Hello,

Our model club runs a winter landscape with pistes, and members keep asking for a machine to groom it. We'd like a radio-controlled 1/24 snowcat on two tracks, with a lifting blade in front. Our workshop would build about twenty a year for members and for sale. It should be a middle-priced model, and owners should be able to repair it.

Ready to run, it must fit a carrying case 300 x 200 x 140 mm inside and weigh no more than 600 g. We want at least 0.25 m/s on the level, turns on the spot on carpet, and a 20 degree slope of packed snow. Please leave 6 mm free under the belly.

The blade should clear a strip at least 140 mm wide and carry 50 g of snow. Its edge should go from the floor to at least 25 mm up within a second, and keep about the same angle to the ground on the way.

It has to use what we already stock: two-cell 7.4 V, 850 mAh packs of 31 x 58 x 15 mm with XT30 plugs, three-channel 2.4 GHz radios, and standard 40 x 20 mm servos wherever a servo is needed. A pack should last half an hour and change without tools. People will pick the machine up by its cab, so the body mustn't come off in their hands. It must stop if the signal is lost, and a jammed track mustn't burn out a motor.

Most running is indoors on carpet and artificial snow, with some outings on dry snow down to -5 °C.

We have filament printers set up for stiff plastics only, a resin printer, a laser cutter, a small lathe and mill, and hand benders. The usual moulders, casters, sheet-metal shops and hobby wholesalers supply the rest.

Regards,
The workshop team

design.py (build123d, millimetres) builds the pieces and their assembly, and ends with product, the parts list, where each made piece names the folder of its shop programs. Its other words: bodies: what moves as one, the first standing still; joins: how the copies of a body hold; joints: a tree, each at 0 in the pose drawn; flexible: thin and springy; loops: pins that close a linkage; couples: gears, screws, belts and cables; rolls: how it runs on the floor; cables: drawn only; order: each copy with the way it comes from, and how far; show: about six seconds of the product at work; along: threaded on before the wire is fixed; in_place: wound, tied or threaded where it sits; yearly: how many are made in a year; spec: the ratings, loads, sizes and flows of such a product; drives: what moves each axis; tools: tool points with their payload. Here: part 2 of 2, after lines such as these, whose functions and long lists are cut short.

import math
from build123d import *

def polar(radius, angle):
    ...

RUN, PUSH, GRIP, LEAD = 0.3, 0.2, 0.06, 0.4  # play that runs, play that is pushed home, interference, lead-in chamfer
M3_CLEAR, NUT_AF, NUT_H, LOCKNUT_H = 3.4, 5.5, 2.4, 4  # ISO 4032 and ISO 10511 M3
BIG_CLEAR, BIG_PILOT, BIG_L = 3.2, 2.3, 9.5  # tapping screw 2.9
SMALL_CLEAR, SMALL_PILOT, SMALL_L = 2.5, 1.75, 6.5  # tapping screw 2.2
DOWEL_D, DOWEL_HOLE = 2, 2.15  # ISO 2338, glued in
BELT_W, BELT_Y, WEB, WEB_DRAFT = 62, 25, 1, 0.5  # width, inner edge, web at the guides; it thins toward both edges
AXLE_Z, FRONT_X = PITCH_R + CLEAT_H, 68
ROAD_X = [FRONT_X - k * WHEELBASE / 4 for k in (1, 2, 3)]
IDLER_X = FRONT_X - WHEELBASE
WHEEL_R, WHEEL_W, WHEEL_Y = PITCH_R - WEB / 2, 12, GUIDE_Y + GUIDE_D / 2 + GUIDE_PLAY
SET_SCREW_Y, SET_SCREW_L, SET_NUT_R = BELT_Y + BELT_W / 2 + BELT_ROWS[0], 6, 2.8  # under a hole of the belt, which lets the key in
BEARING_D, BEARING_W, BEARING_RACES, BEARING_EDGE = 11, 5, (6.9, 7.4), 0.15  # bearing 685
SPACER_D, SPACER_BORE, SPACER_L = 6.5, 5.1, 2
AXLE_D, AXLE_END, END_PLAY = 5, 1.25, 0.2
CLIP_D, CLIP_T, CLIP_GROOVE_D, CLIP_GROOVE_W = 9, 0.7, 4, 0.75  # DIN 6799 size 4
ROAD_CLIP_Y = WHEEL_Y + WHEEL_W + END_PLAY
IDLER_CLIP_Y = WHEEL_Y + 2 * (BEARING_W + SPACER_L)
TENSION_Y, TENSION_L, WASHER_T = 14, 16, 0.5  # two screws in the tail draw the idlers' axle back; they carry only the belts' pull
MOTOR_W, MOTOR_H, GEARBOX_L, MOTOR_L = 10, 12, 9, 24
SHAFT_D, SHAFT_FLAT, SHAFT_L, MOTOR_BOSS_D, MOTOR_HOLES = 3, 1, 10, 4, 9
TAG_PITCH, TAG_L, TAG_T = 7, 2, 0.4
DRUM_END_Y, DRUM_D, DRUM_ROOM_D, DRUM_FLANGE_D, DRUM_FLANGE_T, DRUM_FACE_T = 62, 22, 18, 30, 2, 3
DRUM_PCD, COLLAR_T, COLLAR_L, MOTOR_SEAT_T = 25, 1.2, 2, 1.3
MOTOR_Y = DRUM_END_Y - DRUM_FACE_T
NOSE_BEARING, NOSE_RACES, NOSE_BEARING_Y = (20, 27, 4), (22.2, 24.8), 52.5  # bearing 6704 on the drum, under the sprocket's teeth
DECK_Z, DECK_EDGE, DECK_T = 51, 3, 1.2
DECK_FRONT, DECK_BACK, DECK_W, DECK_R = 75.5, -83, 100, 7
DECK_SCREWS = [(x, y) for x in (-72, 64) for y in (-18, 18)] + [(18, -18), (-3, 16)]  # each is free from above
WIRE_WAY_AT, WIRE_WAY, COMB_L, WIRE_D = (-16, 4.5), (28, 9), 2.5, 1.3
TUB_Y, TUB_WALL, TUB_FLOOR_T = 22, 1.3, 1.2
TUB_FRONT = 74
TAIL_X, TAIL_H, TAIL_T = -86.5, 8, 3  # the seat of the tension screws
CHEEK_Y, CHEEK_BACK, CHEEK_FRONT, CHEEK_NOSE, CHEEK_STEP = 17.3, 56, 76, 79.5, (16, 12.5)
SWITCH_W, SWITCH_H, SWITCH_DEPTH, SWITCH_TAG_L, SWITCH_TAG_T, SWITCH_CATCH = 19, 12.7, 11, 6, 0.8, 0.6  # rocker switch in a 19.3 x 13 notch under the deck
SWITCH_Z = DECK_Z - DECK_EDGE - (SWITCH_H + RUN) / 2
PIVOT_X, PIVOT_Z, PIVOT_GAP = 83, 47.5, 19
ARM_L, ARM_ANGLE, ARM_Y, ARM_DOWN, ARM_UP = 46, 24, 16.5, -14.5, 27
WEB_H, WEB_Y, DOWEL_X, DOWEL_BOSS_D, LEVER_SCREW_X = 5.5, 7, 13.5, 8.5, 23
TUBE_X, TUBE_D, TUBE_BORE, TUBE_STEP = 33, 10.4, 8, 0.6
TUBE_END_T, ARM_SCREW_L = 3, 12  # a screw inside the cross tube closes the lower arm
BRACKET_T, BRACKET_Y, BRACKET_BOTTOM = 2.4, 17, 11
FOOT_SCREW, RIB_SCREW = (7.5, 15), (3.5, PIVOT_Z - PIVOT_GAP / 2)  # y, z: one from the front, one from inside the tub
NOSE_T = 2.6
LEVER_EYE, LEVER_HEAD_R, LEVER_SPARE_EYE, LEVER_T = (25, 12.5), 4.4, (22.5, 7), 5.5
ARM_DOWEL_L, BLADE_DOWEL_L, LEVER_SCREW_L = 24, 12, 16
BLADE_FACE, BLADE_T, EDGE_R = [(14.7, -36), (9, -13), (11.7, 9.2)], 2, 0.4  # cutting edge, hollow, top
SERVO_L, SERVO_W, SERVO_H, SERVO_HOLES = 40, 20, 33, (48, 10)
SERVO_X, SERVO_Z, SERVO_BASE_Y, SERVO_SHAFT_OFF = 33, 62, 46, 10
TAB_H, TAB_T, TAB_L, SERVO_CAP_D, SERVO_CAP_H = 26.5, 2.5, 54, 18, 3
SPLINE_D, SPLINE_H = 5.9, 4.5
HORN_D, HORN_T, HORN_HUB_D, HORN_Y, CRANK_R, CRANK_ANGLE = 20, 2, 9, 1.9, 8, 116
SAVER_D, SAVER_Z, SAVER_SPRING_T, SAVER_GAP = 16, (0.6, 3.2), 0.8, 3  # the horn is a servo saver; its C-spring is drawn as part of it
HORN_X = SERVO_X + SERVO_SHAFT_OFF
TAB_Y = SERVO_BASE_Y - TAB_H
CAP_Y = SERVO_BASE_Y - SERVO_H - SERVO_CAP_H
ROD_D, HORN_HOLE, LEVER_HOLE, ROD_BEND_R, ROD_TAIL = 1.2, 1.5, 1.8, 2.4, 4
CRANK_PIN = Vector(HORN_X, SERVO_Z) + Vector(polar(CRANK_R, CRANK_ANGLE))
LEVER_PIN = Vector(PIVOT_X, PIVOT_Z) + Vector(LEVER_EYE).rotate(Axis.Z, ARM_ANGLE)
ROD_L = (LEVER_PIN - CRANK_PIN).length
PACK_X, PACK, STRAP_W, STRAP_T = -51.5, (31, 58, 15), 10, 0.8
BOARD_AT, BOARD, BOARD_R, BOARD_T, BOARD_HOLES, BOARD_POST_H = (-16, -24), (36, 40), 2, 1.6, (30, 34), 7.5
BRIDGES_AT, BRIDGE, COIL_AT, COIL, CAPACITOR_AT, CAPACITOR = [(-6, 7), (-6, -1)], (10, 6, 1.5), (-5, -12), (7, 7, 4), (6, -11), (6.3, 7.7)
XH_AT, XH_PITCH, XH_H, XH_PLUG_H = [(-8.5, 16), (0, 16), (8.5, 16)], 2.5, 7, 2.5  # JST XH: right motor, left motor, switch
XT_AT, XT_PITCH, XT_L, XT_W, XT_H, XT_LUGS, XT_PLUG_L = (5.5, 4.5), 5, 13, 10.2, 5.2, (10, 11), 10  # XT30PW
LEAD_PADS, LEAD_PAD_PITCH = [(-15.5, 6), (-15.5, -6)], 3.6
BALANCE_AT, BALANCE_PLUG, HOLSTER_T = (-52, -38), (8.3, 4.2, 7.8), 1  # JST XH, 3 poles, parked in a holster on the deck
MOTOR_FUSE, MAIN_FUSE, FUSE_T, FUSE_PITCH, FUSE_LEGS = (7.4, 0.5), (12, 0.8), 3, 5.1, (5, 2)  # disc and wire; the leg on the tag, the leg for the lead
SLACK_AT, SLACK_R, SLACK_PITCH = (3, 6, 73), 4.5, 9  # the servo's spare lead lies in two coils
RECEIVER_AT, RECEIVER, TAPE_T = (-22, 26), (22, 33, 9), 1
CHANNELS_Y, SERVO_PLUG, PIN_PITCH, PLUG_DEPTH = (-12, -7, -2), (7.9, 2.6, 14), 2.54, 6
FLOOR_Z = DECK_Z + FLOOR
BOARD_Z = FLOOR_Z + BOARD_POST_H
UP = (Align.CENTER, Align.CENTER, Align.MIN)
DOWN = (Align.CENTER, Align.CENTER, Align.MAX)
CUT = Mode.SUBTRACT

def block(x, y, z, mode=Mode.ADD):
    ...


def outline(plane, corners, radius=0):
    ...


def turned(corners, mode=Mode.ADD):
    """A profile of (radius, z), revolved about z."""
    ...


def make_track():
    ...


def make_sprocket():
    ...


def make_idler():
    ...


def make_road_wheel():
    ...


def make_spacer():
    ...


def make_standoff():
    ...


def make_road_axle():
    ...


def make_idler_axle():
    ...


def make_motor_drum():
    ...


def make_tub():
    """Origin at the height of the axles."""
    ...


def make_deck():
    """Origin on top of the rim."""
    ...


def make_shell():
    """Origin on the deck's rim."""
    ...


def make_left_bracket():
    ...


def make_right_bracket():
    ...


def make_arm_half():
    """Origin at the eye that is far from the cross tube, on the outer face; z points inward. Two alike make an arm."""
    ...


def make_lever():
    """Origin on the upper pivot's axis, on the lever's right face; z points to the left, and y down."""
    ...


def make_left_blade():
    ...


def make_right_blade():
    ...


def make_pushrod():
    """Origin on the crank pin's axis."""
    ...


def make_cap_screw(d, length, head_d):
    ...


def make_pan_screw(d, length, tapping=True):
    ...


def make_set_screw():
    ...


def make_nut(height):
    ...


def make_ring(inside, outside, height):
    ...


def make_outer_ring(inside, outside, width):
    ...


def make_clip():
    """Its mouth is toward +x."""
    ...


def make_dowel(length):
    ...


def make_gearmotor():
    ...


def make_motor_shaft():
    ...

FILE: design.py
def make_servo():
    """Origin under the output shaft, on the case's base."""
    with BuildPart() as servo:
        with Locations((-SERVO_SHAFT_OFF, 0)):
            Box(SERVO_L, SERVO_W, SERVO_H, align=UP)
            fillet(servo.edges().filter_by(Axis.Z), 1)
        with BuildSketch(Plane.XY.offset(TAB_H)), Locations((-SERVO_SHAFT_OFF, 0)):
            RectangleRounded(TAB_L, SERVO_W - 2, 2)
            with GridLocations(*SERVO_HOLES, 2, 2):  # the bores of the eyelets; their grommets are drawn as part of the tabs
                Circle(1.7, mode=CUT)
        extrude(amount=TAB_T)
        with BuildSketch(Plane.XY.offset(SERVO_H)):
            Circle(SERVO_CAP_D / 2)
            Rectangle(SERVO_L / 2, SERVO_W / 2, align=(Align.MAX, Align.CENTER))
        extrude(amount=SERVO_CAP_H * 2 / 3)
        Cylinder(SERVO_CAP_D / 3, SERVO_H + SERVO_CAP_H, align=UP)
        block((SERVO_L / 2 - SERVO_SHAFT_OFF, SERVO_L / 2 - SERVO_SHAFT_OFF + 2), (-2, 2), (2, 8))
        with Locations((0, 0, SERVO_H + SERVO_CAP_H)):
            Hole(SPLINE_D / 2 + 0.03, 6)
    return servo.part


def make_servo_shaft():
    with BuildPart() as shaft:
        turned([(0, -5.95), (SPLINE_D / 2, -5.95), (SPLINE_D / 2, SPLINE_H), (1.5, SPLINE_H), (1.5, SPLINE_H - 7), (0, SPLINE_H - 7)])
    return shaft.part


def make_horn():
    """Origin on the servo's cap."""
    top, seat = CAP_Y - HORN_Y, SPLINE_H + 1.5
    (foot, head), drum = SAVER_Z, SAVER_D / 2 - SAVER_SPRING_T
    with BuildPart() as horn:
        turned([(SPLINE_D / 2, foot), (drum, foot), (drum, head), (HORN_HUB_D / 2, head), (HORN_HUB_D / 2, top - HORN_T), (HORN_D / 2, top - HORN_T),
                (HORN_D / 2, top), (3.1, top), (3.1, seat), (1.6, seat), (1.6, SPLINE_H), (SPLINE_D / 2, SPLINE_H)])
        with BuildSketch(Plane.XY.offset(foot + RUN)):
            Circle(SAVER_D / 2)
            Circle(drum - RUN, mode=CUT)
            Rectangle(SAVER_D, SAVER_GAP, align=(Align.MAX, Align.CENTER), mode=CUT)
        extrude(amount=head - foot - 2 * RUN)
        with Locations((0, 0, top)), PolarLocations(CRANK_R, 4):
            Hole(HORN_HOLE / 2, HORN_T)
    return horn.part


def make_switch():
    with BuildPart() as switch:
        Box(SWITCH_W, SWITCH_H, SWITCH_DEPTH, align=DOWN)
        Box(21, 15, 2, align=UP)
        extrude(outline(Plane.XZ, [(-8.3, 2), (8.3, 2), (8.3, 5.1), (0, 3.1), (-8.3, 3.1)]), 5, both=True)
        for way in (-1, 1):
            catch = [(SWITCH_W / 2, -TUB_WALL - 0.05), (SWITCH_W / 2 + SWITCH_CATCH, -TUB_WALL - 0.05), (SWITCH_W / 2, -6)]
            extrude(outline(Plane.XZ, [(way * x, z) for x, z in catch]), 3, both=True)
        with Locations((0, 0, -SWITCH_DEPTH)), GridLocations(TAG_PITCH, 0, 2, 1):
            Box(SWITCH_TAG_T, 4.8, SWITCH_TAG_L, align=DOWN)
    return switch.part


def make_pack():
    with BuildPart() as pack:
        Box(*PACK, align=UP)
        fillet(pack.edges().filter_by(Axis.Y), 2)
    return pack.part


def make_strap():
    with BuildPart() as strap:
        with BuildSketch(Plane.XZ), Locations((0, (PACK[2] - DECK_T) / 2)):
            RectangleRounded(PACK[0] + 2 * STRAP_T, PACK[2] + DECK_T + 2 * STRAP_T, STRAP_T)
            Rectangle(PACK[0], PACK[2] + DECK_T, mode=CUT)
        extrude(amount=STRAP_W / 2, both=True)
    return strap.part


def make_controller():
    with BuildPart() as board:
        with BuildSketch():
            RectangleRounded(*BOARD, BOARD_R)
            with GridLocations(*BOARD_HOLES, 2, 2):
                Circle(SMALL_CLEAR / 2, mode=CUT)
            with Locations(XH_AT), GridLocations(XH_PITCH, 0, 2, 1):
                Circle(0.5, mode=CUT)
            with Locations(XT_AT), GridLocations(0, XT_PITCH, 1, 2):
                Circle(0.95, mode=CUT)
            with Locations((XT_AT[0] + XT_LUGS[0], XT_AT[1])), GridLocations(0, XT_LUGS[1], 1, 2):
                Circle(0.5, mode=CUT)
        extrude(amount=BOARD_T)
        with Locations((0, 0, BOARD_T)):
            with Locations(BRIDGES_AT):
                Box(*BRIDGE, align=UP)
            with Locations(COIL_AT):
                Box(*COIL, align=UP)
            with Locations(CAPACITOR_AT):
                Cylinder(CAPACITOR[0] / 2, CAPACITOR[1], align=UP)
    return board.part


def make_fuse(disc_d, wire_d):
    """Origin at the tip of the leg that is soldered to a tag."""
    centre = -FUSE_LEGS[0] - disc_d / 2
    with BuildPart() as fuse:
        with Locations(Pos(0, -FUSE_PITCH / 2, centre) * Rot(0, 90, 0)):
            Cylinder(disc_d / 2, FUSE_T)
        for y, length in zip((0, -FUSE_PITCH), FUSE_LEGS):
            with Locations((0, y, centre)):
                Cylinder(wire_d / 2, disc_d / 2 + length, align=UP)
    return fuse.part


def make_receiver():
    with BuildPart() as receiver:
        Box(*RECEIVER, align=UP)
        fillet(receiver.edges().filter_by(Axis.Z), 2)
        with Locations([(0, y, RECEIVER[2]) for y in CHANNELS_Y]):
            Box(SERVO_PLUG[0] - GRIP, SERVO_PLUG[1], PLUG_DEPTH, align=DOWN, mode=CUT)
    return receiver.part


def make_block(size):
    with BuildPart() as part:
        Box(*size, align=UP)
    return part.part


def make_xh_socket():
    with BuildPart() as socket:
        block((-3.7, 3.7), (-3.4, 2.35), (0, XH_H))
        block((-2.9, 2.9), (-2.6, 1.55), (1.5, XH_H), CUT)
        block((-1.5, 1.5), (1.55, 2.35), (3, XH_H), CUT)
        with GridLocations(XH_PITCH, 0, 2, 1):
            Cylinder(0.45, 3.4, align=DOWN)
    return socket.part


def make_xh_plug():
    with BuildPart() as plug:
        block((-2.9 - GRIP / 2, 2.9 + GRIP / 2), (-2.6, 1.55), (1.5, XH_H))
        block((-1.4, 1.4), (1.55, 2.2), (3.1, XH_H))
        block((-3.65, 3.65), (-2.6, 2.2), (XH_H + 0.1, XH_H + XH_PLUG_H))
        block((-2.9, 2.9), (-2.6, 1.55), (XH_H, XH_H + 0.1))
    return plug.part


def xt_key(x, inset):
    with BuildSketch(Plane.YZ.offset(x)) as key:
        with Locations((0, XT_H / 2)):
            Rectangle(XT_W - 2 * inset, XT_H - 2 * inset)
        chamfer(key.vertices().group_by(Axis.X)[0], 1.2 - inset / 2)
    return key.sketch


def make_xt_socket():
    with BuildPart() as socket:
        extrude(xt_key(-1.5, 0), XT_L + 1.5)
        extrude(xt_key(XT_L, 0.7), -5.5, mode=CUT)
        with GridLocations(0, XT_PITCH, 1, 2):
            Cylinder(0.9, 3, align=DOWN)
        with Locations((XT_LUGS[0], 0, 0)), GridLocations(0, XT_LUGS[1], 1, 2):
            Cylinder(0.45, 3, align=DOWN)
            Box(2, 3, 0.6, align=UP)
    return socket.part


def make_xt_plug():
    with BuildPart() as plug:
        extrude(xt_key(XT_L, 0.7 - GRIP / 2), -5.5)
        extrude(xt_key(XT_L, 0), XT_PLUG_L)
    return plug.part


# ---------------------------------------------------------------- places

SIDES = [Pos(0, 0, AXLE_Z) * Rot(90, 0, 0), Pos(0, 0, AXLE_Z) * Rot(-90, 0, 0)]  # right, left
MOTORS = [side * Pos(FRONT_X, 0, MOTOR_Y) for side in SIDES]
SWITCH = Pos(DECK_BACK, 0, SWITCH_Z) * Rot(0, -90, 0) * Rot(0, 0, 90)
MOTOR_FUSES = [motor * Pos(0, (TAG_PITCH - TAG_T - MOTOR_FUSE[1]) / 2, -MOTOR_L - TAG_L / 4) for motor in MOTORS]
SWITCH_FUSE = SWITCH * Rot(0, 0, -90) * Pos(0, (TAG_PITCH + SWITCH_TAG_T + MAIN_FUSE[1]) / 2, -SWITCH_DEPTH - SWITCH_TAG_L + TAG_L)
BLADE_PIVOT = Vector(PIVOT_X, PIVOT_Z) + Vector(polar(ARM_L, ARM_ANGLE))


def both_sides(xs, y, inner=Location()):
    return [side * Pos(x, 0, y) * inner for side in SIDES for x in xs]


def facing_right(x, y, z, angle=0):
    """z points to the vehicle's right, and x so many degrees above the level."""
    return Pos(x, y, z) * Rot(90, 0, 0) * Rot(0, 0, angle)


if __name__ == "__main__":
    deck_top = Pos(0, 0, DECK_Z)
    upper = facing_right(PIVOT_X, 0, PIVOT_Z, ARM_ANGLE)
    lower = facing_right(BLADE_PIVOT.X, 0, BLADE_PIVOT.Y - PIVOT_GAP, ARM_ANGLE + 180)
    halves = [Pos(0, 0, ARM_Y) * Rot(180, 0, 0), Pos(0, 0, -ARM_Y)]  # right, left
    blade = Pos(BLADE_PIVOT.X, 0, BLADE_PIVOT.Y)
    crank = facing_right(HORN_X, CAP_Y, SERVO_Z, CRANK_ANGLE)
    board = Pos(*BOARD_AT, BOARD_Z + BOARD_T)
    tail = [Pos(TAIL_X, way * TENSION_Y, AXLE_Z) * Rot(0, -90, 0) for way in (-1, 1)]
    rod_slope = math.degrees(math.atan2(LEVER_PIN.Y - CRANK_PIN.Y, LEVER_PIN.X - CRANK_PIN.X))

    track, sprocket, idler, road_wheel = make_track(), make_sprocket(), make_idler(), make_road_wheel()
    road_axle, spacer, standoff, drum, arm_half = make_road_axle(), make_spacer(), make_standoff(), make_motor_drum(), make_arm_half()
    gearmotor, motor_shaft, motor_screw = make_gearmotor(), make_motor_shaft(), make_cap_screw(1.6, 3, 3)
    tension_screw, washer, clip = make_cap_screw(3, TENSION_L, 5.5), make_ring(3.2, 7, WASHER_T), make_clip()
    set_screw, set_nut, motor_fuse = make_set_screw(), make_nut(NUT_H), make_fuse(*MOTOR_FUSE)
    inner_ring, outer_ring = make_ring(AXLE_D, BEARING_RACES[0], BEARING_W), make_outer_ring(BEARING_RACES[1], BEARING_D, BEARING_W)
    nose_inner, nose_outer = make_ring(NOSE_BEARING[0], NOSE_RACES[0], NOSE_BEARING[2]), make_outer_ring(NOSE_RACES[1], *NOSE_BEARING[1:])
    big_screw, small_screw, lever_screw = make_pan_screw(2.9, BIG_L), make_pan_screw(2.2, SMALL_L), make_pan_screw(2.2, LEVER_SCREW_L)
    arm_dowel, blade_dowel = make_dowel(ARM_DOWEL_L), make_dowel(BLADE_DOWEL_L)
    xh_socket, xh_plug, servo_plug = make_xh_socket(), make_xh_plug(), make_block(SERVO_PLUG)
    bearings = [at for z in (0, BEARING_W + SPACER_L) for at in both_sides([IDLER_X], WHEEL_Y + z)]
    spacers = [at * Pos(0, 0, BEARING_W) for at in bearings]

    assembly = Compound(children=[
        Pos(0, 0, AXLE_Z) * make_tub(),  # Tub-1
        deck_top * make_deck(),  # Deck-1
        deck_top * make_shell(),  # Shell-1
        *[at * track for at in both_sides([FRONT_X], BELT_Y)],  # Track
        *[at * drum for at in both_sides([FRONT_X], TUB_Y)],  # Motor drum
        *[at * Pos(*polar(DRUM_PCD / 2, 45 + 90 * k)) * small_screw for at in both_sides([FRONT_X], TUB_Y + DRUM_FLANGE_T) for k in range(4)],  # Drum screw
        *[at * gearmotor for at in MOTORS],  # Gearmotor
        *[at * motor_shaft for at in MOTORS],  # Gearmotor shaft
        *[at * motor_fuse for at in MOTOR_FUSES],  # Motor fuse
        *[at * Pos(0, way * MOTOR_HOLES / 2) * motor_screw for at in both_sides([FRONT_X], MOTOR_Y + MOTOR_SEAT_T) for way in (-1, 1)],  # Motor screw
        *[at * sprocket for at in both_sides([FRONT_X], WHEEL_Y)],  # Sprocket
        *[at * set_nut for at in both_sides([FRONT_X], SET_SCREW_Y, Pos(0, SET_NUT_R + PUSH) * Rot(-90, 0, 0) * Rot(0, 0, 90))],  # Set nut
        *[at * set_screw for at in both_sides([FRONT_X], SET_SCREW_Y, Pos(0, SHAFT_FLAT + SET_SCREW_L) * Rot(-90, 0, 0))],  # Set screw
        *[at * nose_inner for at in both_sides([FRONT_X], NOSE_BEARING_Y)],  # Sprocket bearing inner ring
        *[at * nose_outer for at in both_sides([FRONT_X], NOSE_BEARING_Y)],  # Sprocket bearing outer ring
        *[SIDES[0] * Pos(x, 0) * road_axle for x in ROAD_X],  # Road axle
        *[at * standoff for at in both_sides(ROAD_X, TUB_Y)],  # Stand-off
        *[at * road_wheel for at in both_sides(ROAD_X, WHEEL_Y)],  # Road wheel
        *[at * clip for at in both_sides(ROAD_X, ROAD_CLIP_Y) + both_sides([IDLER_X], IDLER_CLIP_Y, Rot(0, 0, 180))],  # Axle clip
        SIDES[0] * Pos(IDLER_X, 0) * make_idler_axle(),  # Idler axle-1
        *[at * washer for at in tail],  # Washer
        *[at * Pos(0, 0, WASHER_T) * tension_screw for at in tail],  # Tension screw
        *[at * idler for at in both_sides([IDLER_X], WHEEL_Y, Rot(0, 0, 180))],  # Idler
        *[at * inner_ring for at in bearings],  # Bearing inner ring
        *[at * outer_ring for at in bearings],  # Bearing outer ring
        *[at * spacer for at in spacers],  # Spacer
        *[Pos(x, y, FLOOR_Z) * big_screw for x, y in DECK_SCREWS],  # Deck screw
        Pos(PIVOT_X, 0, PIVOT_Z) * make_right_bracket(),  # Right bracket-1
        Pos(PIVOT_X, 0, PIVOT_Z) * make_left_bracket(),  # Left bracket-1
        *[Pos(TUB_FRONT + BRACKET_T, way * FOOT_SCREW[0], FOOT_SCREW[1]) * Rot(0, 90, 0) * big_screw for way in (-1, 1)],  # Bracket screw
        *[Pos(TUB_FRONT - NOSE_T, way * RIB_SCREW[0], RIB_SCREW[1]) * Rot(0, -90, 0) * big_screw for way in (-1, 1)],  # Bracket screw
        *[arm * half * arm_half for arm in (upper, lower) for half in halves],  # Arm half
        lower * Pos(TUBE_X, 0, -TUBE_END_T) * Rot(180, 0, 0) * make_cap_screw(3, ARM_SCREW_L, 5.5),  # Arm screw-1
        lower * Pos(TUBE_X, 0, TUBE_END_T) * make_nut(LOCKNUT_H),  # Locknut-1
        *[arm * Pos(DOWEL_X, 0, -ARM_DOWEL_L / 2) * arm_dowel for arm in (upper, lower)],  # Arm dowel
        upper * Pos(0, 0, WEB_Y) * Rot(180, 0, 0) * make_lever(),  # Lever-1
        *[upper * half * Pos(LEVER_SCREW_X, 0) * Rot(180, 0, 0) * lever_screw for half in halves],  # Lever screw
        blade * make_right_blade(),  # Right blade-1
        blade * make_left_blade(),  # Left blade-1
        *[blade * Pos(0, BLADE_DOWEL_L / 2, z) * Rot(90, 0, 0) * blade_dowel for z in (0, -PIVOT_GAP)],  # Blade dowel
        facing_right(HORN_X, SERVO_BASE_Y, SERVO_Z) * make_servo(),  # Servo-1
        crank * make_servo_shaft(),  # Servo shaft-1
        crank * make_horn(),  # Horn-1
        crank * Pos(0, 0, SPLINE_H + 1.5) * make_pan_screw(3, 6, False),  # Horn screw-1
        *[facing_right(SERVO_X, TAB_Y - TAB_T, SERVO_Z) * at * big_screw for at in GridLocations(*SERVO_HOLES, 2, 2)],  # Servo screw
        Pos(CRANK_PIN.X, 0, CRANK_PIN.Y) * Rot(0, -rod_slope, 0) * make_pushrod(),  # Pushrod-1
        SWITCH * make_switch(),  # Switch-1
        SWITCH_FUSE * make_fuse(*MAIN_FUSE),  # Main fuse-1
        Pos(PACK_X, 0, FLOOR_Z) * make_pack(),  # Battery-1
        Pos(PACK_X, 0, FLOOR_Z) * make_strap(),  # Strap-1
        Pos(*BALANCE_AT, FLOOR_Z) * make_block(BALANCE_PLUG),  # Balance plug-1
        Pos(*BOARD_AT, BOARD_Z) * make_controller(),  # Controller-1
        *[board * at * small_screw for at in GridLocations(*BOARD_HOLES, 2, 2)],  # Board screw
        *[board * Pos(*at) * xh_socket for at in XH_AT],  # Socket
        *[board * Pos(*at) * xh_plug for at in XH_AT],  # Plug
        board * Pos(*XT_AT) * make_xt_socket(),  # Battery socket-1
        board * Pos(*XT_AT) * make_xt_plug(),  # Battery plug-1
        Pos(*RECEIVER_AT, FLOOR_Z) * make_block((RECEIVER[0] - 2, RECEIVER[1] - 4, TAPE_T)),  # Foam tape-1
        Pos(*RECEIVER_AT, FLOOR_Z + TAPE_T) * make_receiver(),  # Receiver-1
        *[Pos(*RECEIVER_AT, FLOOR_Z + TAPE_T + RECEIVER[2] - PLUG_DEPTH) * Pos(0, y) * servo_plug for y in CHANNELS_Y],  # Servo plug
    ])


# ---------------------------------------------------------------- product


def copies(name, *numbers):
    return [f"{name}-{n}" for n in numbers]


def every(name, count):
    return copies(name, *range(1, count + 1))


def crank_turn(arm_angle):
    """How far the horn turns forward from its drawn place to bring the arms to that angle."""
    to_pin = Vector(PIVOT_X - HORN_X, PIVOT_Z - SERVO_Z) + Vector(LEVER_EYE).rotate(Axis.Z, arm_angle)
    opening = math.acos((to_pin.length ** 2 + CRANK_R ** 2 - ROD_L ** 2) / (2 * to_pin.length * CRANK_R))
    return round(CRANK_ANGLE - math.degrees(math.atan2(to_pin.Y, to_pin.X) + opening), 1)


def printed(folder, material, colour):
    return {"folder": folder, "material": material, "finish": f"{colour} plastic"}


def hinge(name, on, moves, x, z, y=0, **more):
    return {"name": name, "type": "hinge", "on": on, "moves": moves, "at": [x, y, z], "axis": [0, 1, 0], **more}


def put(names, way, travel):
    return {"put": [names] if isinstance(names, str) else names, "from": list(way), "travel": travel}


ORANGE, WHITE, BLACK, RED, BROWN = "#f58a1f", "#e6e8ee", "#17171a", "#c8231e", "#5a3420"
GEARMOTOR = "N20 metal gear motor 6 V 150:1 200 rpm, rated 0.05 N m, stall 0.14 N m at 0.9 A"
THIN_BEARING = "thin ball bearing 6704-2RS, 20 x 27 x 4"
SERVO = "standard RC servo 40 x 20 x 36, 5 V, 0.4 N m, stall 1 A"
HANDS = [("right", 1, -1), ("left", 2, 1)]  # name, copy number, way along y
ABOVE, BELOW, AHEAD, BEHIND, RIGHT, LEFT = (0, 0, 1), (0, 0, -1), (1, 0, 0), (-1, 0, 0), (0, -1, 0), (0, 1, 0)
TRACK_Y = BELT_Y + BELT_W / 2
LOWERED = crank_turn(ARM_DOWN)


def side_steps(hand, n, way):
    """Drive, track and wheels of one side."""
    out, inside, top = (0, way, 0), (0, -way, 0), (0, 0, -way)
    wheels = range(3 * n - 2, 3 * n + 1)
    return [
        {"group": f"{hand} motor", "steps": [{"put": [f"Gearmotor-{n}", f"Gearmotor shaft-{n}"]}, put(f"Motor fuse-{n}", inside, 10)]},
        {"group": f"{hand} drive", "steps": [
            {"put": [f"Motor drum-{n}"]}, put(f"@{hand} motor", inside, 55), put(copies("Motor screw", 2 * n - 1, 2 * n), out, 15)]},
        put(f"@{hand} drive", out, 20), put(copies("Drum screw", *range(4 * n - 3, 4 * n + 1)), out, 50),
        put(copies("Stand-off", *wheels), out, 45),
        {"group": f"{hand} sprocket", "steps": [
            {"put": [f"Sprocket-{n}"]}, put([f"Sprocket bearing outer ring-{n}", f"Sprocket bearing inner ring-{n}"], inside, 15), put(f"Set nut-{n}", out, 12)]},
        {"group": f"{hand} idler", "steps": [
            {"put": [f"Idler-{n}"]}, put([f"Bearing outer ring-{n}", f"Bearing inner ring-{n}"], inside, 10),
            put(f"Spacer-{n}", out, 10), put([f"Bearing outer ring-{n + 2}", f"Bearing inner ring-{n + 2}"], out, 10)]},
        {"group": f"{hand} track", "steps": [  # the belt is laid round both toothed wheels, and goes on with them
            {"put": [f"@{hand} sprocket", f"@{hand} idler"]}, {"put": [f"Track-{n}"], "in_place": "wound"}]},
        put(f"@{hand} track", out, 50), put(f"Set screw-{n}", top, 25),
        put(f"Spacer-{n + 2}", out, 30), put(f"Axle clip-{n + 6}", AHEAD, 8),
        put(copies("Road wheel", *wheels), out, 45), put(copies("Axle clip", *wheels), BEHIND, 8),
    ]


def wire(diameter, colour, leaves, points, arrives):
    """A lead on the chassis, with the directions in which it leaves its first terminal and meets its last."""
    points = [Vector(p) for p in points]
    ways = [Vector(leaves), *((b - a).normalized() + (c - b).normalized() for a, b, c in zip(points, points[1:], points[2:])), Vector(arrives)]
    return {"d": diameter, "finish": f"{colour} plastic", "through": [["chassis", list(p), list(w.normalized())] for p, w in zip(points, ways)]}


def pack_leads():
    """Red and black, from the pack's plug in a loop through the cab and back to the pack."""
    x, y, z = BOARD_AT[0] + XT_AT[0] + XT_L + XT_PLUG_L, BOARD_AT[1] + XT_AT[1], BOARD_Z + BOARD_T + XT_H / 2
    top = FLOOR_Z + PACK[2]
    red = [(x, y + XT_PITCH / 2, z), (36, -16, 60), (49, -12, 65), (55.5, -10, 80), (53, -8, 92), (42, -4, 97), (28, 0, 90), (12, 3, 85), (-15, 2, 87), (-38, -10, 82), (-48, -16, top)]
    black = [(x, y - XT_PITCH / 2, z), (34, -21, 63), (48, -17, 73), (54.5, -15, 90), (51, -13, 101), (40, -7, 103), (27, 3, 92), (12, 7, 87), (-15, 6, 88), (-41, -5, 83), (-52, -11, top)]
    return [wire(3, colour, AHEAD, points, BELOW) for colour, points in ((RED, red), (BLACK, black))]


def balance_leads():
    """From both ends and the middle of the pack's two cells to the plug that the charger takes."""
    (x, y), face, top = BALANCE_AT, -PACK[1] / 2, FLOOR_Z + PACK[2]
    return [wire(1.1, colour, ABOVE, [(x + k * XH_PITCH, face + 3, top), (x + k * XH_PITCH, (face + 3 + y) / 2, top + 6),
                                      (x + k * XH_PITCH, y, top), (x + k * XH_PITCH, y, FLOOR_Z + BALANCE_PLUG[2])], BELOW)
            for k, colour in ((-1, BLACK), (0, WHITE), (1, RED))]


def tub_leads():
    """Two wires from each of the controller's sockets down through the deck: one to a tag of the motor or switch, one to the fuse on its other tag."""
    leads, top, over = [], BOARD_Z + BOARD_T + XH_H + XH_PLUG_H, (AXLE_Z + FLOOR_Z) / 2
    free_leg = Pos(0, -FUSE_PITCH, FUSE_LEGS[1] - FUSE_LEGS[0] - 1)
    for n, ((u, v), way) in enumerate(zip(XH_AT, (-1, 1, 0))):
        for pole, colour in ((1, RED), (-1, BLACK if way else RED)):
            x, y, hole = BOARD_AT[0] + u + pole * XH_PITCH / 2, BOARD_AT[1] + v, WIRE_WAY_AT[1] - (WIRE_WAY[1] + COMB_L) / 2
            points = [(x, y, top), (x, (y + hole) / 2, top + 5), (x, hole, top), (x, hole, FLOOR_Z + 4), (x, hole, FLOOR_Z - 5)]
            if way:
                end = (MOTOR_FUSES[n] * free_leg if pole > 0 else MOTORS[n] * Pos(0, -TAG_PITCH / 2, -MOTOR_L - TAG_L / 2)).position
                beside = FRONT_X - pole * (FUSE_T / 2 + WIRE_D)
                points += [(x + 14, way * 5, over + pole), (45, way * 5, over - 4 + pole), (beside - 6, way * 7, end.Z),
                           (beside, way * CHEEK_Y, end.Z), (beside, end.Y - way * 4, end.Z), tuple(end)]
                arrives = (pole, way, 0)
            else:
                end = (SWITCH_FUSE * free_leg if pole > 0 else SWITCH * Pos(-TAG_PITCH / 2, 0, 1 - SWITCH_DEPTH - SWITCH_TAG_L)).position
                points += [(x - 10, pole * 2, over), (end.X + 8, end.Y, over), tuple(end)]
                arrives = ABOVE
            leads.append(wire(WIRE_D, colour, ABOVE, points, arrives))
    return leads


def receiver_leads():
    """Brown, red and orange from each of the receiver's plugs: two to the controller's pads, one with its slack to the servo."""
    leads, top = [], FLOOR_Z + TAPE_T + RECEIVER[2] - PLUG_DEPTH + SERVO_PLUG[2]
    for k, colour in ((-1, BROWN), (0, RED), (1, ORANGE)):
        x, s = RECEIVER_AT[0] + k * PIN_PITCH, k * 1.2
        for n, (u, v) in enumerate(LEAD_PADS):
            y, pad = RECEIVER_AT[1] + CHANNELS_Y[n], (BOARD_AT[0] + u, BOARD_AT[1] + v + k * LEAD_PAD_PITCH, BOARD_Z + BOARD_T)
            points = [(x, y, top), (-26 + s, y - 8, top + 8 + 3 * n), (-31 + s, pad[1] + 9, top + 6 + 4 * n), pad]
            leads.append(wire(1.1, colour, ABOVE, points, BELOW))
        end, gap = SERVO_X + SERVO_L / 2, (FLOOR_Z + SERVO_Z - SERVO_W / 2) / 2
        y = SERVO_BASE_Y - 5 + s
        coils = [Vector(SLACK_AT) + Vector(SLACK_R, -s - SLACK_PITCH * turn / 360).rotate(Axis.Y, turn - 90) for turn in range(0, 721, 90)]
        points = [(x, RECEIVER_AT[1] + CHANNELS_Y[2], top), (-14 + s, 18, 79), *map(tuple, coils), (12 + s, -6, 80), (9 + s, 12, 80), (2 - s, 27, 77),
                  (-5, y - 3, 66), (-3, y, 55), (8, y, gap), (SERVO_X, y, gap), (end + 2, y, gap), (end + 8, y, (gap + SERVO_Z) / 2), (end + 2, y, SERVO_Z)]
        leads.append(wire(1.1, colour, ABOVE, points, BEHIND))
    return leads


product = {
    "name": "RC snowcat 1/24 with blade",
    "yearly": 20,
    "pieces": {
        "Shell": printed("shell", "PLA", ORANGE),
        "Deck": printed("deck", "PETG", WHITE),
        "Tub": printed("tub", "PETG", RED),
        "Track": {"folder": "track", "material": "TPU", "finish": "black rubber", "flexible": True},
        "Sprocket": printed("sprocket", "PETG", ORANGE),
        "Idler": printed("idler", "PETG", ORANGE),
        "Road wheel": printed("road_wheel", "PETG", ORANGE),
        "Stand-off": printed("standoff", "PETG", WHITE),
        "Motor drum": printed("motor_drum", "PETG", WHITE),
        "Right bracket": printed("right_bracket", "PETG", WHITE),
        "Left bracket": printed("left_bracket", "PETG", WHITE),
        "Arm half": printed("arm_half", "PETG", BLACK),
        "Lever": printed("lever", "PETG", BLACK),
        "Right blade": printed("right_blade", "PLA", ORANGE),
        "Left blade": printed("left_blade", "PLA", ORANGE),
        "Road axle": {"folder": "road_axle", "material": "aluminium 6061-T6", "finish": "aluminium"},
        "Idler axle": {"folder": "idler_axle", "material": "aluminium 6061-T6", "finish": "aluminium"},
        "Spacer": {"folder": "spacer", "material": "brass C360", "finish": "brass"},
        "Pushrod": {"folder": "pushrod", "material": "stainless spring steel 301", "finish": "stainless steel"},
        "Controller": {"bought": "dual brushed RC speed controller board, 6 to 8.4 V, 2 x 5 A, switching BEC 5 V 3 A, with signal-loss stop and low-voltage cut-off",
                       "finish": "green plastic", "material": "FR4", "grams": 8},
        "Motor fuse": {"bought": "resettable PTC fuse MF-R030, holds 0.3 A, trips at 0.6 A", "finish": "yellow plastic", "grams": 0.3},
        "Main fuse": {"bought": "resettable PTC fuse MF-R300, holds 3 A", "finish": "yellow plastic", "grams": 0.8},
        "Gearmotor": {"bought": GEARMOTOR, "finish": "steel", "material": "steel", "grams": 9,
                      "threads": [{"male": False, "d": 1.6, "pitch": 0.35, "from": [0, y, 0], "to": [0, y, -2.5]} for y in (-MOTOR_HOLES / 2, MOTOR_HOLES / 2)]},
        "Gearmotor shaft": {"bought": GEARMOTOR, "finish": "steel", "material": "steel", "grams": 0.8},
        "Servo": {"bought": SERVO, "finish": "black plastic", "material": "ABS", "grams": 36},
        "Servo shaft": {"bought": SERVO, "finish": "brass", "material": "brass", "grams": 2,
                        "threads": [{"male": False, "d": 3, "pitch": 0.5, "from": [0, 0, SPLINE_H], "to": [0, 0, SPLINE_H - 7]}]},
        "Horn": {"bought": "round servo saver horn 20 mm, 25-tooth spline, gives way at 0.15 N m", "finish": "black plastic", "material": "PA6", "grams": 2},
        "Battery": {"bought": "RC LiPo battery pack 2S 7.4 V 850 mAh 25C, XT30 and balance lead", "finish": "#30343c plastic", "grams": 46},
        "Strap": {"bought": "hook-and-loop strap 10 x 120", "finish": "black fabric", "material": "fabric", "grams": 0.6},
        "Receiver": {"bought": "2.4 GHz RC receiver, 3 channels, 5 V 30 mA, with failsafe and built-in aerial", "finish": "black plastic", "material": "ABS", "grams": 5},
        "Foam tape": {"bought": "double-sided foam tape 1 mm", "finish": "grey foam", "material": "foam", "grams": 0.1},

        "Switch": {"bought": "snap-in rocker switch 21 x 15, 6 A", "finish": "black plastic", "material": "PA6", "grams": 3},
        "Socket": {"bought": "JST XH socket B2B-XH-A, 3 A", "finish": "white plastic", "material": "PA6", "grams": 0.3},
        "Plug": {"bought": "JST XH plug XHP-2, 3 A", "finish": "white plastic", "material": "PA6", "grams": 0.2},
        "Battery socket": {"bought": "XT30PW-M board connector, 15 A", "finish": "black plastic", "material": "PA6", "grams": 1.3},
        "Battery plug": {"bought": "XT30U-F plug, 15 A", "finish": "black plastic", "material": "PA6", "grams": 1},
        "Balance plug": {"bought": "JST XH plug XHP-3, 3 A", "finish": "white plastic", "material": "PA6", "grams": 0.3},
        "Servo plug": {"bought": "JR servo plug, 3 pins at 2.54, 3 A", "finish": "black plastic", "material": "PA6", "grams": 0.3},
        "Bearing inner ring": {"bought": "BEARING 685"},
        "Bearing outer ring": {"bought": "BEARING 685"},
        "Sprocket bearing inner ring": {"bought": THIN_BEARING, "finish": "steel", "material": "steel", "grams": 2.8},
        "Sprocket bearing outer ring": {"bought": THIN_BEARING, "finish": "steel", "material": "steel", "grams": 3.1},
        "Axle clip": {"bought": f"DIN6799 {CLIP_GROOVE_D}"},
        "Arm screw": {"bought": f"ISO4762 M3x{ARM_SCREW_L}"},
        # The tension screws, the motor screws, the horn screw and the set screws go in with threadlocker
        "Tension screw": {"bought": f"ISO4762 M3x{TENSION_L}"},
        "Motor screw": {"bought": "ISO4762 M1.6x3"},
        "Horn screw": {"bought": "ISO7045 M3x6"},
        "Set screw": {"bought": f"ISO4026 M3x{SET_SCREW_L}"},
        "Set nut": {"bought": "ISO4032 M3"},
        "Locknut": {"bought": "ISO10511 M3"},
        "Washer": {"bought": "ISO7089 M3"},
        "Arm dowel": {"bought": f"ISO2338 {DOWEL_D}x{ARM_DOWEL_L}"},
        "Blade dowel": {"bought": f"ISO2338 {DOWEL_D}x{BLADE_DOWEL_L}"},
        "Lever screw": {"bought": f"TAPPING 2.2x{LEVER_SCREW_L}"},
        **{name: {"bought": f"TAPPING 2.9x{BIG_L}"} for name in ("Deck screw", "Bracket screw", "Servo screw")},
        **{name: {"bought": f"TAPPING 2.2x{SMALL_L}"} for name in ("Drum screw", "Board screw")},
    },
    "bodies": {
        "chassis": ["Tub-1"],
        **{f"{hand} sprocket": [f"{name}-{n}" for name in ("Sprocket", "Sprocket bearing outer ring", "Gearmotor shaft", "Set nut", "Set screw")] for hand, n, _ in HANDS},
        **{f"{hand} idler": [f"Idler-{n}", *copies("Bearing outer ring", n, n + 2)] for hand, n, _ in HANDS},
        **{f"{hand} wheel {k}": [f"Road wheel-{3 * n - 3 + k}"] for hand, n, _ in HANDS for k in (1, 2, 3)},
        "horn": ["Horn-1", "Servo shaft-1", "Horn screw-1"],
        "pushrod": ["Pushrod-1"],
        "upper arm": ["Arm half-1", "Arm half-2", "Lever-1", "Arm dowel-1", *every("Lever screw", 2)],
        "lower arm": ["Arm half-3", "Arm half-4", "Arm dowel-2", "Arm screw-1", "Locknut-1"],
        "blade": ["Right blade-1", "Left blade-1", *every("Blade dowel", 2)],
    },
    "joins": [
        ["Shell-1", "Deck-1", "snap"], ["Switch-1", "Tub-1", "snap"],
        ["Horn-1", "Servo shaft-1", "press"],  # a 25-tooth spline carries the torque, and the horn screw holds it on
        ["Right bracket-1", "Left bracket-1", "glue"], ["Right blade-1", "Left blade-1", "glue"], *[[dowel, "Left blade-1", "glue"] for dowel in every("Blade dowel", 2)],
        ["Arm dowel-1", "Lever-1", "glue"], ["Arm dowel-2", "Arm half-4", "glue"],
        *[[f"Bearing outer ring-{n + k}", f"Idler-{n}", "glue"] for n in (1, 2) for k in (0, 2)],
        *[[f"Sprocket bearing outer ring-{n}", f"Sprocket-{n}", "glue"] for n in (1, 2)],
        *[[f"Sprocket bearing inner ring-{n}", f"Motor drum-{n}", "press"] for n in (1, 2)],
        *[[f"Motor fuse-{n}", f"Gearmotor-{n}", "solder"] for n in (1, 2)], ["Main fuse-1", "Switch-1", "solder"], ["Balance plug-1", "Deck-1", "press"],
        ["Foam tape-1", "Deck-1", "glue"], ["Receiver-1", "Foam tape-1", "glue"],
        ["Strap-1", "Deck-1", "tie"], ["Strap-1", "Battery-1", "tie"],  # the strap is lapped and holds by its hooks
        *[[socket, "Controller-1", "solder"] for socket in every("Socket", 3) + ["Battery socket-1"]],
        *[[f"Plug-{n}", f"Socket-{n}", "press"] for n in (1, 2, 3)], ["Battery plug-1", "Battery socket-1", "press"],
        *[[plug, "Receiver-1", "press"] for plug in every("Servo plug", 3)],
    ],
    "joints": [
        *[hinge(f"{hand} track", "chassis", f"{hand} sprocket", FRONT_X, AXLE_Z, way * TRACK_Y) for hand, _, way in HANDS],
        *[hinge(f"{hand} idler", "chassis", f"{hand} idler", IDLER_X, AXLE_Z, way * TRACK_Y) for hand, _, way in HANDS],
        *[hinge(f"{hand} wheel {k}", "chassis", f"{hand} wheel {k}", x, AXLE_Z, way * TRACK_Y) for hand, _, way in HANDS for k, x in enumerate(ROAD_X, 1)],
        hinge("blade servo", "chassis", "horn", HORN_X, SERVO_Z, CAP_Y, range=[crank_turn(ARM_UP), LOWERED]),
        hinge("crank pin", "horn", "pushrod", CRANK_PIN.X, CRANK_PIN.Y, HORN_Y + HORN_T / 2),
        hinge("upper pivot", "chassis", "upper arm", PIVOT_X, PIVOT_Z),
        hinge("lower pivot", "chassis", "lower arm", PIVOT_X, PIVOT_Z - PIVOT_GAP),
        hinge("blade pivot", "upper arm", "blade", BLADE_PIVOT.X, BLADE_PIVOT.Y),
    ],
    "loops": [
        {"between": ["pushrod", "upper arm"], "at": [LEVER_PIN.X, LEVER_T / 2 - WEB_Y, LEVER_PIN.Y], "axis": [0, 1, 0]},
        {"between": ["blade", "lower arm"], "at": [BLADE_PIVOT.X, 0, BLADE_PIVOT.Y - PIVOT_GAP], "axis": [0, 1, 0]},
    ],
    "couples": [
        *[{"follows": f"{hand} idler", "drive": f"{hand} track", "between": [f"Idler-{n}", f"Sprocket-{n}"], "belt": f"Track-{n}"} for hand, n, _ in HANDS],
        *[{"follows": f"{hand} wheel {k}", "drive": f"{hand} track", "between": [f"Road wheel-{3 * n - 3 + k}", f"Sprocket-{n}"], "belt": f"Track-{n}"}
          for hand, n, _ in HANDS for k in (1, 2, 3)],
    ],
    "rolls": {"along": [1, 0, 0], "wheels": [[f"{hand} track", f"Sprocket-{n}"] for hand, n, _ in HANDS]},
    "drives": [
        *[{"joint": f"{hand} track", "by": [f"Gearmotor-{n}", f"Gearmotor shaft-{n}"], "rated": 0.05, "peak": 0.14, "speed": 1200} for hand, n, _ in HANDS],
        {"joint": "blade servo", "by": ["Servo-1", "Servo shaft-1"], "rated": 0.13, "peak": 0.4, "speed": 315},
    ],
    "tools": [{"on": "Left blade-1", "at": [BLADE_PIVOT.X + BLADE_FACE[0][0], 0, BLADE_PIVOT.Y + BLADE_FACE[0][1]], "payload_kg": 0.05}],  # an estimate
    # Rails: 7.4 V, 2.8 A at most, from the pack by the XT30 plug, the main switch and the main fuse (third socket); the switch cuts all three drives.
    # 5 V, 1.1 A at most, from the controller's 3 A switching regulator, for the receiver and the servo.
    # Right motor (0.9 A stalled at 6 V): the controller's first bridge (5 A), first socket, red and black 24 AWG. Left motor: second bridge, second socket.
    # The transmitter's end points hold the pulsed motors to 6 V. The fuse on each motor's tag takes its heat, and opens when the track jams.
    # Receiver: channels 1 and 2 and its 5 V by the controller's two servo leads. Servo, with its potentiometer: channel 3, its own lead.
    # The controller stops the motors on a lost signal or a flat pack. The pack is charged outside, by its XT30 and balance plugs. There are no brakes or encoders.
    "cables": pack_leads() + balance_leads() + tub_leads() + receiver_leads(),
    "order": [
        {"put": ["Tub-1"]}, put(every("Road axle", 3) + ["Idler axle-1"], RIGHT, 90),
        put(every("Washer", 2), BEHIND, 10), put(every("Tension screw", 2), BEHIND, 20),
        *side_steps(*HANDS[0]), *side_steps(*HANDS[1]),
        {"group": "blade", "steps": [{"put": ["Left blade-1"]}, put(every("Blade dowel", 2), RIGHT, 15), put("Right blade-1", RIGHT, 15)]},
        {"group": "push frame", "steps": [
            {"put": ["Arm half-4"]}, put("Left bracket-1", RIGHT, 20), put("Right bracket-1", RIGHT, 20), put("@blade", RIGHT, 20),
            put("Arm dowel-2", RIGHT, 30), put("Arm half-3", RIGHT, 20), put("Locknut-1", RIGHT, 20), put("Arm screw-1", LEFT, 30)]},
        put("@push frame", AHEAD, 20), put(copies("Bracket screw", 1, 2), AHEAD, 15), put(copies("Bracket screw", 3, 4), BEHIND, 15),
        {"group": "switch", "steps": [{"put": ["Switch-1"]}, put("Main fuse-1", AHEAD, 10)]}, put("@switch", BEHIND, 40),
        {"group": "deck", "steps": [
            {"put": ["Deck-1"]}, put("Battery-1", ABOVE, 20), {"put": ["Strap-1"], "in_place": "tied"},
            put("Balance plug-1", ABOVE, 10), put("Foam tape-1", ABOVE, 10), put("Receiver-1", ABOVE, 15)]},
        put("@deck", ABOVE, 20), put(every("Deck screw", 6), ABOVE, 30),
        put(["Servo-1", "Servo shaft-1"], ABOVE, 30), put(every("Servo screw", 4), RIGHT, 15),
        put("Horn-1", RIGHT, 10), put("Horn screw-1", RIGHT, 12), put("Arm half-2", LEFT, 20),
        {"group": "lever", "steps": [{"put": ["Lever-1"]}, put("Arm dowel-1", RIGHT, 25)]},
        put("@lever", RIGHT, 25),
        {"put": ["Pushrod-1"], "in_place": "threaded"},
        put("Arm half-1", RIGHT, 20), put("Lever screw-1", RIGHT, 20), put("Lever screw-2", LEFT, 20),
        {"group": "controller", "steps": [{"put": ["Controller-1"]}, put(every("Socket", 3) + ["Battery socket-1"], ABOVE, 10)]},
        put("@controller", ABOVE, 20), put(every("Board screw", 4), ABOVE, 20),
        put(every("Plug", 3) + every("Servo plug", 3), ABOVE, 15), put("Battery plug-1", AHEAD, 10),
        put("Shell-1", ABOVE, 50),
    ],
    "show": [
        {"move": {"blade servo": LOWERED}, "seconds": 1.5},
        {"move": {"roll": 120}, "seconds": 2, "steady": True},
        {"move": {"blade servo": 0}, "seconds": 1.2},
        {"move": {"roll": 0}, "seconds": 1.5, "steady": True},
    ],
    "spec": {"grams": 590, "volts": 7.4},
}
